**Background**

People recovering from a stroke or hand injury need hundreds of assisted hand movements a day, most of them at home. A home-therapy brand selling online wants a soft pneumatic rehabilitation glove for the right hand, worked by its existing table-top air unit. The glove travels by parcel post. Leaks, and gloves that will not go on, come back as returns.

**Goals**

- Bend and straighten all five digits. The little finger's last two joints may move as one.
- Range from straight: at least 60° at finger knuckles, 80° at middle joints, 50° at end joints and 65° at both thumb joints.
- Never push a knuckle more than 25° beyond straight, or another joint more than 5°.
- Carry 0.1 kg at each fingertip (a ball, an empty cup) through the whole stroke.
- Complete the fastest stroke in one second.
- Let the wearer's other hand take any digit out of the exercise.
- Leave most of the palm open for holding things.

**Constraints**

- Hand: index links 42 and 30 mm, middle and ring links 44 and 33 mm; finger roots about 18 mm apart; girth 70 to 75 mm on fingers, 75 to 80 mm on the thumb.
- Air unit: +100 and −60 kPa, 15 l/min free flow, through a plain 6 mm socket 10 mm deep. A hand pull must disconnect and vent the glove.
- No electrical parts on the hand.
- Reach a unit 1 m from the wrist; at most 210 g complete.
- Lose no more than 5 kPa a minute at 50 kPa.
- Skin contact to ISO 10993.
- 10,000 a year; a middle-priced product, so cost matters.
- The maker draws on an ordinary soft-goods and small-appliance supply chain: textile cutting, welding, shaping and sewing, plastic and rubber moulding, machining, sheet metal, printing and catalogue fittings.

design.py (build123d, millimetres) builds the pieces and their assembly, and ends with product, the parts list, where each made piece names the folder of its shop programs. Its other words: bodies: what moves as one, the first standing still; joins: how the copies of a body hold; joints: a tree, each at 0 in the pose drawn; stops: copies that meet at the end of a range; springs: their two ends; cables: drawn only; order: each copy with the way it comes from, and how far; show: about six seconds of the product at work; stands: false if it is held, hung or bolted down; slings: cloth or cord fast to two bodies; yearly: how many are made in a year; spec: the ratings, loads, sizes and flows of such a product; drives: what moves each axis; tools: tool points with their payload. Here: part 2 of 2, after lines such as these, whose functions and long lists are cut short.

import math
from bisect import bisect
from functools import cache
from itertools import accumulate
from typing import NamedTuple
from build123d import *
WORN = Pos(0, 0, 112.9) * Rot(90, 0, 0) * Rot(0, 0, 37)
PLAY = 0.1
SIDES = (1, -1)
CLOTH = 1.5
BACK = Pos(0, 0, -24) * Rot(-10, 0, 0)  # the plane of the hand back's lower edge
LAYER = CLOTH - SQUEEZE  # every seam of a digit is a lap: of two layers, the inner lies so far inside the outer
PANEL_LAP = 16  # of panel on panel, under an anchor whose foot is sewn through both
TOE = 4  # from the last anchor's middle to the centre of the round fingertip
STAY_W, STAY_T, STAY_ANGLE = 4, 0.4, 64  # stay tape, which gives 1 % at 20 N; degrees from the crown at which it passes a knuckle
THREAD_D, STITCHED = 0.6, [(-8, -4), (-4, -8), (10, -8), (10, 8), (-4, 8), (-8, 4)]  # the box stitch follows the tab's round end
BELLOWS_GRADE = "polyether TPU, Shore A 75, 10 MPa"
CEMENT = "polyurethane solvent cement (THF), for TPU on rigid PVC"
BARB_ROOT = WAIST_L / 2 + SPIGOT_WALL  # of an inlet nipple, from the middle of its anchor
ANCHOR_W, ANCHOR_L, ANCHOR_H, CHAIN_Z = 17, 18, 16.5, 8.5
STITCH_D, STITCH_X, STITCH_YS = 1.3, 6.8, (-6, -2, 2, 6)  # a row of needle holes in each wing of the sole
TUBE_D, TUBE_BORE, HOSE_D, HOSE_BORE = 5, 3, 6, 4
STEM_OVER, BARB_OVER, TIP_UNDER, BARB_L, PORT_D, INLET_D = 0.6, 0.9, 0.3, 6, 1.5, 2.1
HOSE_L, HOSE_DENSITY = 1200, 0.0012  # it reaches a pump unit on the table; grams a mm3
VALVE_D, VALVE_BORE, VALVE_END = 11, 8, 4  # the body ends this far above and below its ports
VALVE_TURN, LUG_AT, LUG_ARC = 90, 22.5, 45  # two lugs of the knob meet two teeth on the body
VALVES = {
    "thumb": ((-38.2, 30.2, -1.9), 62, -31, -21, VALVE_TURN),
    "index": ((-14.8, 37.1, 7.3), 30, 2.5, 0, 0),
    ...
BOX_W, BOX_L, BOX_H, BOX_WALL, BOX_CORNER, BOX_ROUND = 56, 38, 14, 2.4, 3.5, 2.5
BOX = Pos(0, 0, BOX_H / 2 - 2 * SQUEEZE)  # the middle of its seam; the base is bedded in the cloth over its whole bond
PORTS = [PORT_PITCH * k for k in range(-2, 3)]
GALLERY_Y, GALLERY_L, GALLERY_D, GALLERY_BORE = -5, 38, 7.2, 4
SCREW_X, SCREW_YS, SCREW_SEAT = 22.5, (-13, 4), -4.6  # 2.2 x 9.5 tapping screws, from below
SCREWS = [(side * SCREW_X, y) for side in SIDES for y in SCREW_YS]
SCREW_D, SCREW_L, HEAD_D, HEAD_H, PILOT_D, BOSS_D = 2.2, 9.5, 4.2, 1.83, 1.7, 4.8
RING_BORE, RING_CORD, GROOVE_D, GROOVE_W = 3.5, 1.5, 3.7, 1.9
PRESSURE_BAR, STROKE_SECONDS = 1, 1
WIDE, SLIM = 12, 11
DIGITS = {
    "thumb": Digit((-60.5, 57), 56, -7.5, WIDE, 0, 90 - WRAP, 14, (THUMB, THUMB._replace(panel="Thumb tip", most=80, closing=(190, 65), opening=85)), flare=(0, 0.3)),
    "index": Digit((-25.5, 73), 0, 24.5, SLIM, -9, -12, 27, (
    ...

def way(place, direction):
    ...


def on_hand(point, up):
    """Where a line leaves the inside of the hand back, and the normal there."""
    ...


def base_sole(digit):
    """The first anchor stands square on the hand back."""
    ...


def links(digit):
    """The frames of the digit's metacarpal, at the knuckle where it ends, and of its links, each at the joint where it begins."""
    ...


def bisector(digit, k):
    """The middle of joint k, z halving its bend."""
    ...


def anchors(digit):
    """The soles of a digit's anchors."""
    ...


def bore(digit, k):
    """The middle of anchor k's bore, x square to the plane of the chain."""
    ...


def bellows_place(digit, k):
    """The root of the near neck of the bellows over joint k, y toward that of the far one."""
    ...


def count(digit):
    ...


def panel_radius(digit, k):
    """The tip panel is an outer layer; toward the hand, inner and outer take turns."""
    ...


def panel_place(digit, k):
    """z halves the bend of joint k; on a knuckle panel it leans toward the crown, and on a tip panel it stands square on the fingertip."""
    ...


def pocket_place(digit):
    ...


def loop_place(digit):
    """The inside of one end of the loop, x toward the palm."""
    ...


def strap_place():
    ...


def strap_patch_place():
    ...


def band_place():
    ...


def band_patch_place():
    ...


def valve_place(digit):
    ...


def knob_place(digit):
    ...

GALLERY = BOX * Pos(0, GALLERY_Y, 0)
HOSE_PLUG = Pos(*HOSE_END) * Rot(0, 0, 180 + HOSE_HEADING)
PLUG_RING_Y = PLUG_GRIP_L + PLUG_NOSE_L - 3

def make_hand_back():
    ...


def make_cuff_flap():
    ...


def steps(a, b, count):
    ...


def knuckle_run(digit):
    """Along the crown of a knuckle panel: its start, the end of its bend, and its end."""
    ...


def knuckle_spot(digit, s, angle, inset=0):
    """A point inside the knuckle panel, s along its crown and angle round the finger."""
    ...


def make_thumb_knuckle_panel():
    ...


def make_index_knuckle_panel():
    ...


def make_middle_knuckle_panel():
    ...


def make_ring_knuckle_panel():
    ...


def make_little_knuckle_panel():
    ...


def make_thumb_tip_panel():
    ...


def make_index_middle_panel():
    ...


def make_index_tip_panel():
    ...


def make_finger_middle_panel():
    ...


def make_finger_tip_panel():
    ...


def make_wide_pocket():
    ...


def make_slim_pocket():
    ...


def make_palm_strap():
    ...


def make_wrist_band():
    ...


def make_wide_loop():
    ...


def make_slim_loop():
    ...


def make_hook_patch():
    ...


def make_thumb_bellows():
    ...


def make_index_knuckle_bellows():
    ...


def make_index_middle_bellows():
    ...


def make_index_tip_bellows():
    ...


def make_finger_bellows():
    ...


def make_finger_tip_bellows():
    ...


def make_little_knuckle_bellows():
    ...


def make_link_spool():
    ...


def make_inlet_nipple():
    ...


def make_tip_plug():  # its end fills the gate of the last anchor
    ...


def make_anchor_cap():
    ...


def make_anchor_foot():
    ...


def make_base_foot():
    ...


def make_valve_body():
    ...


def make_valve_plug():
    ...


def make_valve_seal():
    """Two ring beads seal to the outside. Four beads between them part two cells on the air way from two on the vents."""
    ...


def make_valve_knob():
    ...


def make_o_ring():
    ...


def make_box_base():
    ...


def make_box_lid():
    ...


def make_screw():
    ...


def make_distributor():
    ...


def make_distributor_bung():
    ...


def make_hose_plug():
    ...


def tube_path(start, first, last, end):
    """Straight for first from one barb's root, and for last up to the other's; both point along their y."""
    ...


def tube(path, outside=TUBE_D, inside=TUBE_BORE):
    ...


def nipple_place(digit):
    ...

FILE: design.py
def feed_path(digit):
    """From the distributor to the digit's valve."""
    outlet = GALLERY * Pos(PORTS[list(DIGITS).index(digit)], GALLERY_D / 2 + PLAY, 0)
    return tube_path(outlet, BARB_L - 0.5, BARB_L - 0.5, valve_place(digit) * Rot(0, 0, 180) * Pos(0, VALVE_D / 2 + PLAY, 0))


def branch_path(digit):
    """From the valve to the nipple in the digit's first anchor."""
    return tube_path(valve_place(digit) * Pos(0, VALVE_D / 2 + PLAY, 0), BARB_L - 0.5, BARB_L - 0.5, nipple_place(digit) * Pos(0, BARB_ROOT, 0))


def hose_path():
    return tube_path(GALLERY * Rot(0, 0, 180) * Pos(0, GALLERY_D / 2 + PLAY, 0), BOX_L / 2 + GALLERY_Y - GALLERY_D / 2, 122, HOSE_PLUG * Rot(0, 0, 180))


def make_feed_tube(digit):
    return tube(feed_path(digit))


def make_branch_tube(digit):
    return tube(branch_path(digit))


def make_hose():
    return tube(hose_path(), HOSE_D, HOSE_BORE)


# ======== The glove
JOINTS = [(digit, k) for digit, d in DIGITS.items() for k in range(len(d.joints))]
STATIONS = [(digit, k) for digit, d in DIGITS.items() for k in range(len(d.joints) + 1)]
ON_FINGERS = [(digit, k) for digit, k in STATIONS if k]
LINKED = [(digit, k) for digit, k in JOINTS if k]


def of_kind(what, kind):
    """The joints that share a "panel" or a "bellows"."""
    return [(digit, k) for digit, k in JOINTS if getattr(DIGITS[digit].joints[k], what) == kind]


def of_radius(radius):
    return [digit for digit, d in DIGITS.items() if d.radius == radius]


if __name__ == "__main__":
    middle_panel, tip_panel = make_finger_middle_panel(), make_finger_tip_panel()
    thumb_bellows, finger_bellows, tip_bellows = make_thumb_bellows(), make_finger_bellows(), make_finger_tip_bellows()
    wide_pocket, slim_pocket, wide_loop, slim_loop = make_wide_pocket(), make_slim_pocket(), make_wide_loop(), make_slim_loop()
    patch, base_foot, finger_foot, cap = make_hook_patch(), make_base_foot(), make_anchor_foot(), make_anchor_cap()
    spool, nipple, tip_plug = make_link_spool(), make_inlet_nipple(), make_tip_plug()
    valve_body, valve_plug, seal, knob = make_valve_body(), make_valve_plug(), make_valve_seal(), make_valve_knob()
    bung, screw = make_distributor_bung(), make_screw()
    assembly = Compound(children=[
        WORN * BACK * make_hand_back(),  # Hand back-1
        WORN * BACK * Rot(0, 180, 0) * make_cuff_flap(),  # Cuff flap-1
        WORN * band_place() * make_wrist_band(),  # Wrist band-1
        WORN * strap_place() * make_palm_strap(),  # Palm strap-1
        WORN * band_patch_place() * patch,  # Hook patch-1
        WORN * strap_patch_place() * patch,  # Hook patch-2
        WORN * panel_place("thumb", 0) * make_thumb_knuckle_panel(),  # Thumb knuckle panel-1
        WORN * panel_place("thumb", 1) * make_thumb_tip_panel(),  # Thumb tip panel-1
        WORN * panel_place("index", 0) * make_index_knuckle_panel(),  # Index knuckle panel-1
        WORN * panel_place("index", 1) * make_index_middle_panel(),  # Index middle panel-1
        WORN * panel_place("index", 2) * make_index_tip_panel(),  # Index tip panel-1
        WORN * panel_place("middle", 0) * make_middle_knuckle_panel(),  # Middle knuckle panel-1
        WORN * panel_place("ring", 0) * make_ring_knuckle_panel(),  # Ring knuckle panel-1
        WORN * panel_place("little", 0) * make_little_knuckle_panel(),  # Little knuckle panel-1
        *[WORN * panel_place(*j) * middle_panel for j in of_kind("panel", "Finger middle")],  # Finger middle panel
        *[WORN * panel_place(*j) * tip_panel for j in of_kind("panel", "Finger tip")],  # Finger tip panel
        *[WORN * pocket_place(digit) * wide_pocket for digit in of_radius(WIDE)],  # Wide pocket
        *[WORN * pocket_place(digit) * slim_pocket for digit in of_radius(SLIM)],  # Slim pocket
        *[WORN * loop_place(digit) * wide_loop for digit in of_radius(WIDE)],  # Wide loop
        *[WORN * loop_place(digit) * slim_loop for digit in of_radius(SLIM)],  # Slim loop
        *[WORN * bellows_place(*j) * thumb_bellows for j in of_kind("bellows", "Thumb")],  # Thumb bellows
        WORN * bellows_place("index", 0) * make_index_knuckle_bellows(),  # Index knuckle bellows-1
        WORN * bellows_place("index", 1) * make_index_middle_bellows(),  # Index middle bellows-1
        WORN * bellows_place("index", 2) * make_index_tip_bellows(),  # Index tip bellows-1
        *[WORN * bellows_place(*j) * finger_bellows for j in of_kind("bellows", "Finger")],  # Finger bellows
        *[WORN * bellows_place(*j) * tip_bellows for j in of_kind("bellows", "Finger tip")],  # Finger tip bellows
        WORN * bellows_place("little", 0) * make_little_knuckle_bellows(),  # Little knuckle bellows-1
        *[WORN * anchors(digit)[0] * base_foot for digit in DIGITS],  # Base foot
        *[WORN * anchors(digit)[k] * finger_foot for digit, k in ON_FINGERS],  # Anchor foot
        *[WORN * anchors(digit)[k] * cap for digit, k in STATIONS],  # Anchor cap
        *[WORN * bore(*j) * spool for j in LINKED],  # Link spool
        *[WORN * nipple_place(digit) * nipple for digit in DIGITS],  # Inlet nipple
        *[WORN * bore(digit, len(d.joints)) * tip_plug for digit, d in DIGITS.items()],  # Tip plug
        *[WORN * valve_place(digit) * valve_body for digit in DIGITS],  # Valve body
        *[WORN * knob_place(digit) * knob for digit in DIGITS],  # Valve knob
        *[WORN * knob_place(digit) * valve_plug for digit in DIGITS],  # Valve plug
        *[WORN * knob_place(digit) * seal for digit in DIGITS],  # Valve seal
        WORN * make_feed_tube("thumb"),  # Thumb feed tube-1
        WORN * make_feed_tube("index"),  # Index feed tube-1
        WORN * make_feed_tube("middle"),  # Middle feed tube-1
        WORN * make_feed_tube("ring"),  # Ring feed tube-1
        WORN * make_feed_tube("little"),  # Little feed tube-1
        WORN * make_branch_tube("thumb"),  # Thumb branch tube-1
        WORN * make_branch_tube("index"),  # Index branch tube-1
        WORN * make_branch_tube("middle"),  # Middle branch tube-1
        WORN * make_branch_tube("ring"),  # Ring branch tube-1
        WORN * make_branch_tube("little"),  # Little branch tube-1
        WORN * BOX * make_box_base(),  # Box base-1
        WORN * BOX * make_box_lid(),  # Box lid-1
        *[WORN * BOX * Pos(x, y, SCREW_SEAT) * Rot(180, 0, 0) * screw for x, y in SCREWS],  # Box screw
        WORN * GALLERY * make_distributor(),  # Distributor-1
        *[WORN * GALLERY * Rot(0, side * 90, 0) * Pos(0, 0, GALLERY_L / 2 + PLAY) * bung for side in SIDES],  # Distributor bung
        WORN * make_hose(),  # Hose-1
        WORN * HOSE_PLUG * make_hose_plug(),  # Hose plug-1
        WORN * HOSE_PLUG * Pos(0, PLUG_RING_Y, 0) * Rot(90, 0, 0) * make_o_ring(),  # O-ring-1
    ])


# ======== Product
JOINT_NAMES = {3: ("knuckle", "middle joint", "end joint"), 2: ("knuckle", "end joint")}
LINK_NAMES = {3: ("first link", "middle link", "tip link"), 2: ("first link", "tip link")}


def spot(place):
    return [round(v, 3) for v in (WORN * place).position]


def toward(place, direction=(0, 0, 1)):
    return [round(v, 4) for v in way(WORN * place, direction)]


def joint_name(digit, k):
    return f"{digit} {JOINT_NAMES[count(digit)][k]}"


def body_name(digit, k):
    return f"{digit} {LINK_NAMES[count(digit)][k - 1]}" if k else "hand"


def over_joint(what, digit, k):
    kind = getattr(DIGITS[digit].joints[k], what)
    return f"{kind} {what}-{of_kind(what, kind).index((digit, k)) + 1}"


def cap_at(digit, k):
    return f"Anchor cap-{STATIONS.index((digit, k)) + 1}"


def foot_at(digit, k):
    return f"Anchor foot-{ON_FINGERS.index((digit, k)) + 1}" if k else of_digit("Base foot", digit)


def of_digit(piece, digit):
    return f"{piece}-{list(DIGITS).index(digit) + 1}"


def under_finger(what, digit):
    radius = DIGITS[digit].radius
    return f"{'Wide' if radius == WIDE else 'Slim'} {what}-{of_radius(radius).index(digit) + 1}"


def in_bore(digit, k):
    """What the necks are bonded to inside anchor k."""
    if k in (0, count(digit)):
        return of_digit("Tip plug" if k else "Inlet nipple", digit)
    return f"Link spool-{LINKED.index((digit, k)) + 1}"


def tube_name(what, digit):
    return f"{digit.title()} {what} tube-1"


def made(name, material, finish, **more):
    return {name: {"folder": name.lower().replace(" ", "_"), "material": material, "finish": finish, **more}}


def cut_tube(name, length, outside, inside, **more):
    return {name: {"bought": f"polyurethane air tube {outside} x {inside}, {name.lower()} cut to {length:.0f} mm", "material": "TPU", "finish": "black rubber", "tube": outside, **more}}


def put(copies, place, direction=(0, 0, 1), travel=25):
    return {"put": [copies] if isinstance(copies, str) else copies, "from": toward(place, direction), "travel": travel}


ORANGE, BLACK = "#ff7f2a fabric", "#1b1b1e fabric"
HOSE_GRAMS = round(HOSE_L * math.pi * (HOSE_D**2 - HOSE_BORE**2) / 4 * HOSE_DENSITY)
pieces = {
    **made("Hand back", "fabric", BLACK), **made("Cuff flap", "fabric", BLACK), **made("Wrist band", "fabric", BLACK),
    **made("Palm strap", "fabric", ORANGE), **made("Hook patch", "fabric", BLACK),
    **made("Wide pocket", "fabric", ORANGE), **made("Slim pocket", "fabric", ORANGE),
    **made("Wide loop", "fabric", ORANGE), **made("Slim loop", "fabric", ORANGE),
    **made("Base foot", "ABS", "white plastic"), **made("Anchor foot", "ABS", "white plastic"), **made("Anchor cap", "ABS", "white plastic"),
    **made("Link spool", "PVC", "white plastic"), **made("Inlet nipple", "PVC", "white plastic"), **made("Tip plug", "PVC", "white plastic"),
    **made("Valve body", "acetal (POM)", "black plastic"), **made("Valve plug", "ABS", "black plastic"), **made("Valve knob", "ABS", "#ffa51e plastic"),
    **made("Valve seal", "rubber NBR", "black rubber"),
    **made("Box base", "ABS", "#303033 plastic"), **made("Box lid", "ABS", "#303033 plastic"),
    **made("Distributor", "ABS", "white plastic"), **made("Distributor bung", "ABS", "white plastic"),
    **made("Hose plug", "acetal (POM)", "white plastic"), **cut_tube("Hose", HOSE_L, HOSE_D, HOSE_BORE, grams=HOSE_GRAMS),
    "O-ring": {"bought": f"ORING {RING_BORE}x{RING_CORD}", "material": "rubber NBR"},
    "Box screw": {"bought": f"TAPPING {SCREW_D}x{SCREW_L}"},
}
for joint in (joint for d in DIGITS.values() for joint in d.joints):
    pieces |= made(f"{joint.panel} panel", "fabric", ORANGE, flexible=True)
    pieces |= made(f"{joint.bellows} bellows", "TPU", "#1e1e21 plastic", flexible=True, grade=BELLOWS_GRADE, cement=CEMENT)
for digit in DIGITS:
    pieces |= cut_tube(tube_name("feed", digit)[:-2], feed_path(digit).length, TUBE_D, TUBE_BORE)
    pieces |= cut_tube(tube_name("branch", digit)[:-2], branch_path(digit).length, TUBE_D, TUBE_BORE)

bodies, joints, stops, slings, springs, drives = {"hand": []}, [], [], [], [], []
joins = [
    ["Cuff flap-1", "Hand back-1", "sew"], ["Wrist band-1", "Hand back-1", "sew"], ["Palm strap-1", "Hand back-1", "sew"],
    ["Hook patch-1", "Wrist band-1", "sew"], ["Hook patch-2", "Palm strap-1", "sew"],
    ["Box base-1", "Hand back-1", "glue"],  # over 32 x 33 mm, from the front wall to the hose; the cloth beside that folds back from the screws
    ["Distributor bung-1", "Distributor-1", "glue"], ["Distributor bung-2", "Distributor-1", "glue"],
    ["Hose-1", "Distributor-1", "press"], ["Hose-1", "Hose plug-1", "press"],  # here and on the branches, a tube stretched over a barb
    ["Hose-1", "Box base-1", "clamp"],  # the lid's screws draw the rear wall shut on it
]
for digit, k in STATIONS:
    if k:
        bodies[body_name(digit, k)] = [foot_at(digit, k), cap_at(digit, k), in_bore(digit, k)]
    else:
        joins.append([foot_at(digit, k), "Hand back-1", "sew"])
    joins.append([cap_at(digit, k), foot_at(digit, k), "snap"])

# Each axis is the wearer's own joint, on which a cloth panel folds. Its motor is that panel and the bellows above it,
# which stretches and shortens between two anchors. Both necks of a bellows are cemented on their spigots alike:
# the near one is a join within its link, and the far one, on the next link, is the bellows' "to" end.
for digit, k in JOINTS:
    joint, near, far = DIGITS[digit].joints[k], body_name(digit, k), body_name(digit, k + 1)
    actuator, panel = over_joint("bellows", digit, k), over_joint("panel", digit, k)
    bodies[near].append(actuator)
    bodies[far].append(panel)
    joins.append([actuator, in_bore(digit, k), "glue"])
    if panel_radius(digit, k) == DIGITS[digit].radius:  # a foot lies on the outer layer, and its stitches go through both
        joins += [[panel, foot_at(digit, n), "sew"] for n in (k, k + 1) if n]
    joins.append([panel, over_joint("panel", digit, k - 1) if k else "Hand back-1", "sew"])
    slings.append([panel, near, far])
    springs.append({"copy": actuator, "from": [near, spot(bore(digit, k) * Pos(0, ANCHOR_L / 2, 0))], "to": [far, spot(bore(digit, k + 1) * Pos(0, -ANCHOR_L / 2, 0))]})
    joints.append({"name": joint_name(digit, k), "type": "hinge", "on": near, "moves": far, "flexes": panel, "at": spot(bisector(digit, k)),
                   "axis": toward(links(digit)[0], (-1, 0, 0)), "range": [-joint.bend, joint.most - joint.bend]})
    if digit == "index":
        joints[-1]["after"] = {joint_name("thumb", n): -j.bend for n, j in enumerate(DIGITS["thumb"].joints)}
    # rated: the least that the finger gets, anywhere in either stroke; peak: closing, at half of the range
    drives.append({"joint": joint_name(digit, k), "by": [actuator, panel], "rated": min(*joint.closing, joint.opening) / 1000,
                   "peak": joint.closing[0] / 1000, "speed": joint.most / STROKE_SECONDS})

for digit in DIGITS:
    last, shut = count(digit), VALVES[digit][-1]
    housing, plug, rubber, handle = (of_digit(f"Valve {what}", digit) for what in ("body", "plug", "seal", "knob"))
    feed, branch = tube_name("feed", digit), tube_name("branch", digit)
    bodies[body_name(digit, last)].append(under_finger("pocket", digit))
    bodies[body_name(digit, last - 1)].append(under_finger("loop", digit))
    bodies[f"{digit} knob"] = [plug, rubber, handle]
    joins += [[under_finger(what, digit), over_joint("panel", digit, last - 1), "sew"] for what in ("pocket", "loop")]  # lapped seams, sewn on a post machine
    joins.append([under_finger("loop", digit), over_joint("panel", digit, last - 2), "sew"])  # the same zigzag catches the inner panel's edge
    joins += [[handle, plug, "glue"], [rubber, plug, "press"]]
    joins += [[feed, "Distributor-1", "press"], [feed, housing, "press"], [branch, housing, "press"], [branch, in_bore(digit, 0), "press"]]
    joints.append({"name": f"{digit} valve", "type": "hinge", "on": "hand", "moves": f"{digit} knob", "at": spot(valve_place(digit)),
                   "axis": toward(valve_place(digit), (0, 0, -1)), "range": [-shut, VALVE_TURN - shut], "holds_by": [rubber, housing]})
    stops += [{"joint": f"{digit} valve", "at": end - shut, "between": [handle, housing]} for end in (0, VALVE_TURN)]


def chain_steps(digit):
    """The branch tube is pushed on the bare nipple, then on its valve. Spigots are laid in the sewn feet, each bellows
    is squeezed short and cemented onto two of them, and the caps go on after the leak test."""
    soles = anchors(digit)
    return [
        {"group": f"{digit} inlet", "steps": [{"put": [in_bore(digit, 0)]}, put(tube_name("branch", digit), nipple_place(digit), (0, 1, 0), 8)]},
        *(put(in_bore(digit, k) if k else f"@{digit} inlet", sole, travel=10) for k, sole in enumerate(soles)),
        *(put(over_joint("bellows", digit, k), bellows_place(digit, k), travel=15) for k in range(count(digit))),
        *(put(cap_at(digit, k), sole, travel=15) for k, sole in enumerate(soles)),
    ]


order = [
    {"put": ["Hand back-1"]},
    *(put(over_joint("panel", digit, k), panel_place(digit, k), (0, 1, 1 if k == count(digit) - 1 else -1), 15) for digit, k in JOINTS),
    *(put(foot_at(digit, k), anchors(digit)[k], travel=6) for digit, k in STATIONS),
    *(put(under_finger("loop", digit), loop_place(digit), (1, 0, 0), 8) for digit in DIGITS),
    *(put(under_finger("pocket", digit), pocket_place(digit), travel=8) for digit in DIGITS),
    put("Cuff flap-1", BACK, (0, 0, -1)),
    {"group": "band", "steps": [{"put": ["Wrist band-1"]}, put("Hook patch-1", band_patch_place(), (0, 0, -1), 5)]},
    put("@band", BACK, (1, 0, -1)),
    put("Hook patch-2", strap_place()),
    {"put": ["Palm strap-1"], "in_place": "wound"},  # its patch is sewn on beforehand, and it is laid round through the thumb's web
    {"group": "manifold", "steps": [
        {"put": ["Distributor-1"]},
        put("Distributor bung-1", BOX, (1, 0, 0), 5), put("Distributor bung-2", BOX, (-1, 0, 0), 5),
        put([tube_name("feed", digit) for digit in DIGITS], BOX, (0, 1, 0), 8), put("Hose-1", BOX, (0, -1, 0), 8)]},
    {"group": "box", "steps": [{"put": ["Box base-1"]}, put("@manifold", BOX), put("Box lid-1", BOX), put([f"Box screw-{n + 1}" for n in range(len(SCREWS))], BOX, (0, 0, -1), 12)]},
    put("@box", BOX),
]
for digit in DIGITS:
    order += [
        {"group": f"{digit} plug", "steps": [{"put": [of_digit("Valve plug", digit)]}, put(of_digit("Valve seal", digit), valve_place(digit), travel=11)]},
        {"group": f"{digit} valve", "steps": [
            {"put": [of_digit("Valve body", digit)]},
            put(f"@{digit} plug", valve_place(digit), (0, 0, -1), 14), put(of_digit("Valve knob", digit), valve_place(digit), travel=6)]},
        put(f"@{digit} valve", valve_place(digit), (0, 1, 0), 6),
    ]
for digit in DIGITS:
    order += chain_steps(digit)
order += [put("Hose plug-1", HOSE_PLUG, (0, 1, 0), 8), put("O-ring-1", HOSE_PLUG, (0, 1, 0), 5)]


def curl(shares):
    """Joint values at which each digit is bent by its share of its range."""
    return {joint_name(digit, k): round(shares[digit] * DIGITS[digit].joints[k].most - DIGITS[digit].joints[k].bend) for digit, k in JOINTS}


def stitches(a, b):
    """A run of the thread that sews the hook patch under the strap's tab."""
    ends = [strap_place() * Pos(*corner, CLOTH + THREAD_D / 2) for corner in (a, b)]
    along = toward(strap_place(), (Vector(b) - Vector(a)).normalized())
    return {"d": THREAD_D, "finish": "#e2601a fabric", "through": [["hand", spot(end), along] for end in ends]}


def stay_side(digit, side):
    """Half of a stay tape, from the base foot to the fingertip, as bodies and points on them."""
    d, (start, arc, _), last = DIGITS[digit], knuckle_run(digit), count(digit)
    radius, sole = d.radius - LAYER - STAY_T / 2, base_sole(digit)
    point, normal = on_hand((sole * Pos(side * STITCH_X, STITCH_YS[0], 0)).position, way(sole, (0, 0, 1)))
    run = [(0, point - normal * STAY_T)]
    for s, angle in zip(steps(start, arc / 2, 3), steps(STAY_ANGLE * 0.7, STAY_ANGLE, 3)):
        run.append((0, knuckle_spot(digit, s, side * angle, STAY_T)))
    run.append((1, (links(digit)[1] * Pos(side * (radius - STAY_T), d.joints[0].after - PANEL_LAP / 2, STAY_W / 2)).position))
    for k, (link, joint) in enumerate(zip(links(digit)[1:], d.joints), 1):
        run += [(k, (link * Pos(side * radius, y, 0)).position) for y in (0, joint.after)[k == 1:]]
    toe = links(digit)[-1] * Pos(0, d.joints[-1].after + TOE, 0)
    run += [(last, (toe * Rot(0, 0, -side * angle) * Pos(0, radius, 0)).position) for angle in (67.5, 22.5)]
    return [(body_name(digit, k), point) for k, point in run]


# The stay tape is the bellows' return path. It is sewn on under the base foot, runs inside the cloth along one side of the digit,
# level with the joints, round the fingertip in the pocket's seam, and back. Bar tacks hold it at every anchor, so that no
# panel carries the thrust. It is cut for the straight digit. It passes 4 mm over the knuckle's axis, so that in the fist the hand back
# follows by 5 mm, with the skin; the knuckles' torques allow for the shorter lever
def stay(digit):
    bodies_on, points = zip(*stay_side(digit, 1), *reversed(stay_side(digit, -1)))
    legs = [(b - a).normalized() for a, b in zip(points, points[1:])]
    ways = [(a + b).normalized() for a, b in zip(legs[:1] + legs, legs + legs[-1:])]
    through = [[body, spot(Pos(point)), toward(Location(), along)] for body, point, along in zip(bodies_on, points, ways)]
    return {"name": f"{digit} stay tape, woven polyester {STAY_W} x {STAY_T}", "d": STAY_T, "finish": ORANGE, "through": through}


OPEN_HAND = curl(dict.fromkeys(DIGITS, 0))
GRIP = curl({**dict.fromkeys(DIGITS, 0.7), "thumb": 0.4})

# Supply: no wire, board or sensor is on the glove. Its one rail is air at +100 and -60 kPa, up to 15 l/min, from the pump unit,
# a cabinet of its own that holds pump, reversing valves, relief valve, pressure sensor, cell and stop key.
# Hose plug > hose > distributor > for each digit: feed tube > hand valve > branch tube > nipple > its bellows in series.
product = {
    "name": "Soft pneumatic rehabilitation glove",
    "yearly": 10000,
    "pieces": pieces,
    "bodies": bodies,
    "joins": joins,
    "joints": joints,
    "stops": stops,
    "slings": slings,
    "springs": springs,
    "drives": drives,
    "cables": [*map(stay, DIGITS), *map(stitches, STITCHED, STITCHED[1:] + STITCHED[:1])],
    "tools": [{"on": under_finger("pocket", digit), "at": spot(pocket_place(digit)), "payload_kg": 0.1} for digit in DIGITS],
    "order": order,
    "show": [
        {"move": {f"{digit} valve": -VALVES[digit][-1] for digit in DIGITS}, "seconds": 0.6},
        {"move": OPEN_HAND, "seconds": 1.3},
        {"move": GRIP, "seconds": 1.4},
        {"move": OPEN_HAND, "seconds": 1.4},
        {"move": {"index valve": VALVE_TURN}, "seconds": 0.4},
        {"move": {joint_name(digit, k): 0 for digit, k in JOINTS}, "seconds": 1.2},  # the index, shut off and vented, falls back to the rest of its cloth
        {"move": {f"{digit} valve": 0 for digit in DIGITS}, "seconds": 0.5},
    ],
    "spec": {
        "grams": 170,
        "flows": [{"of": "air", "bar": PRESSURE_BAR, "bore": 1.4, "in": spot(HOSE_PLUG * Pos(0, PLUG_RING_Y, 0)), "out": spot(bore(digit, count(digit))),
                   "open": {f"{digit} valve": -VALVES[digit][-1]}, "shut": {f"{digit} valve": VALVE_TURN - VALVES[digit][-1]}} for digit in DIGITS],
    },
    "stands": False,
}
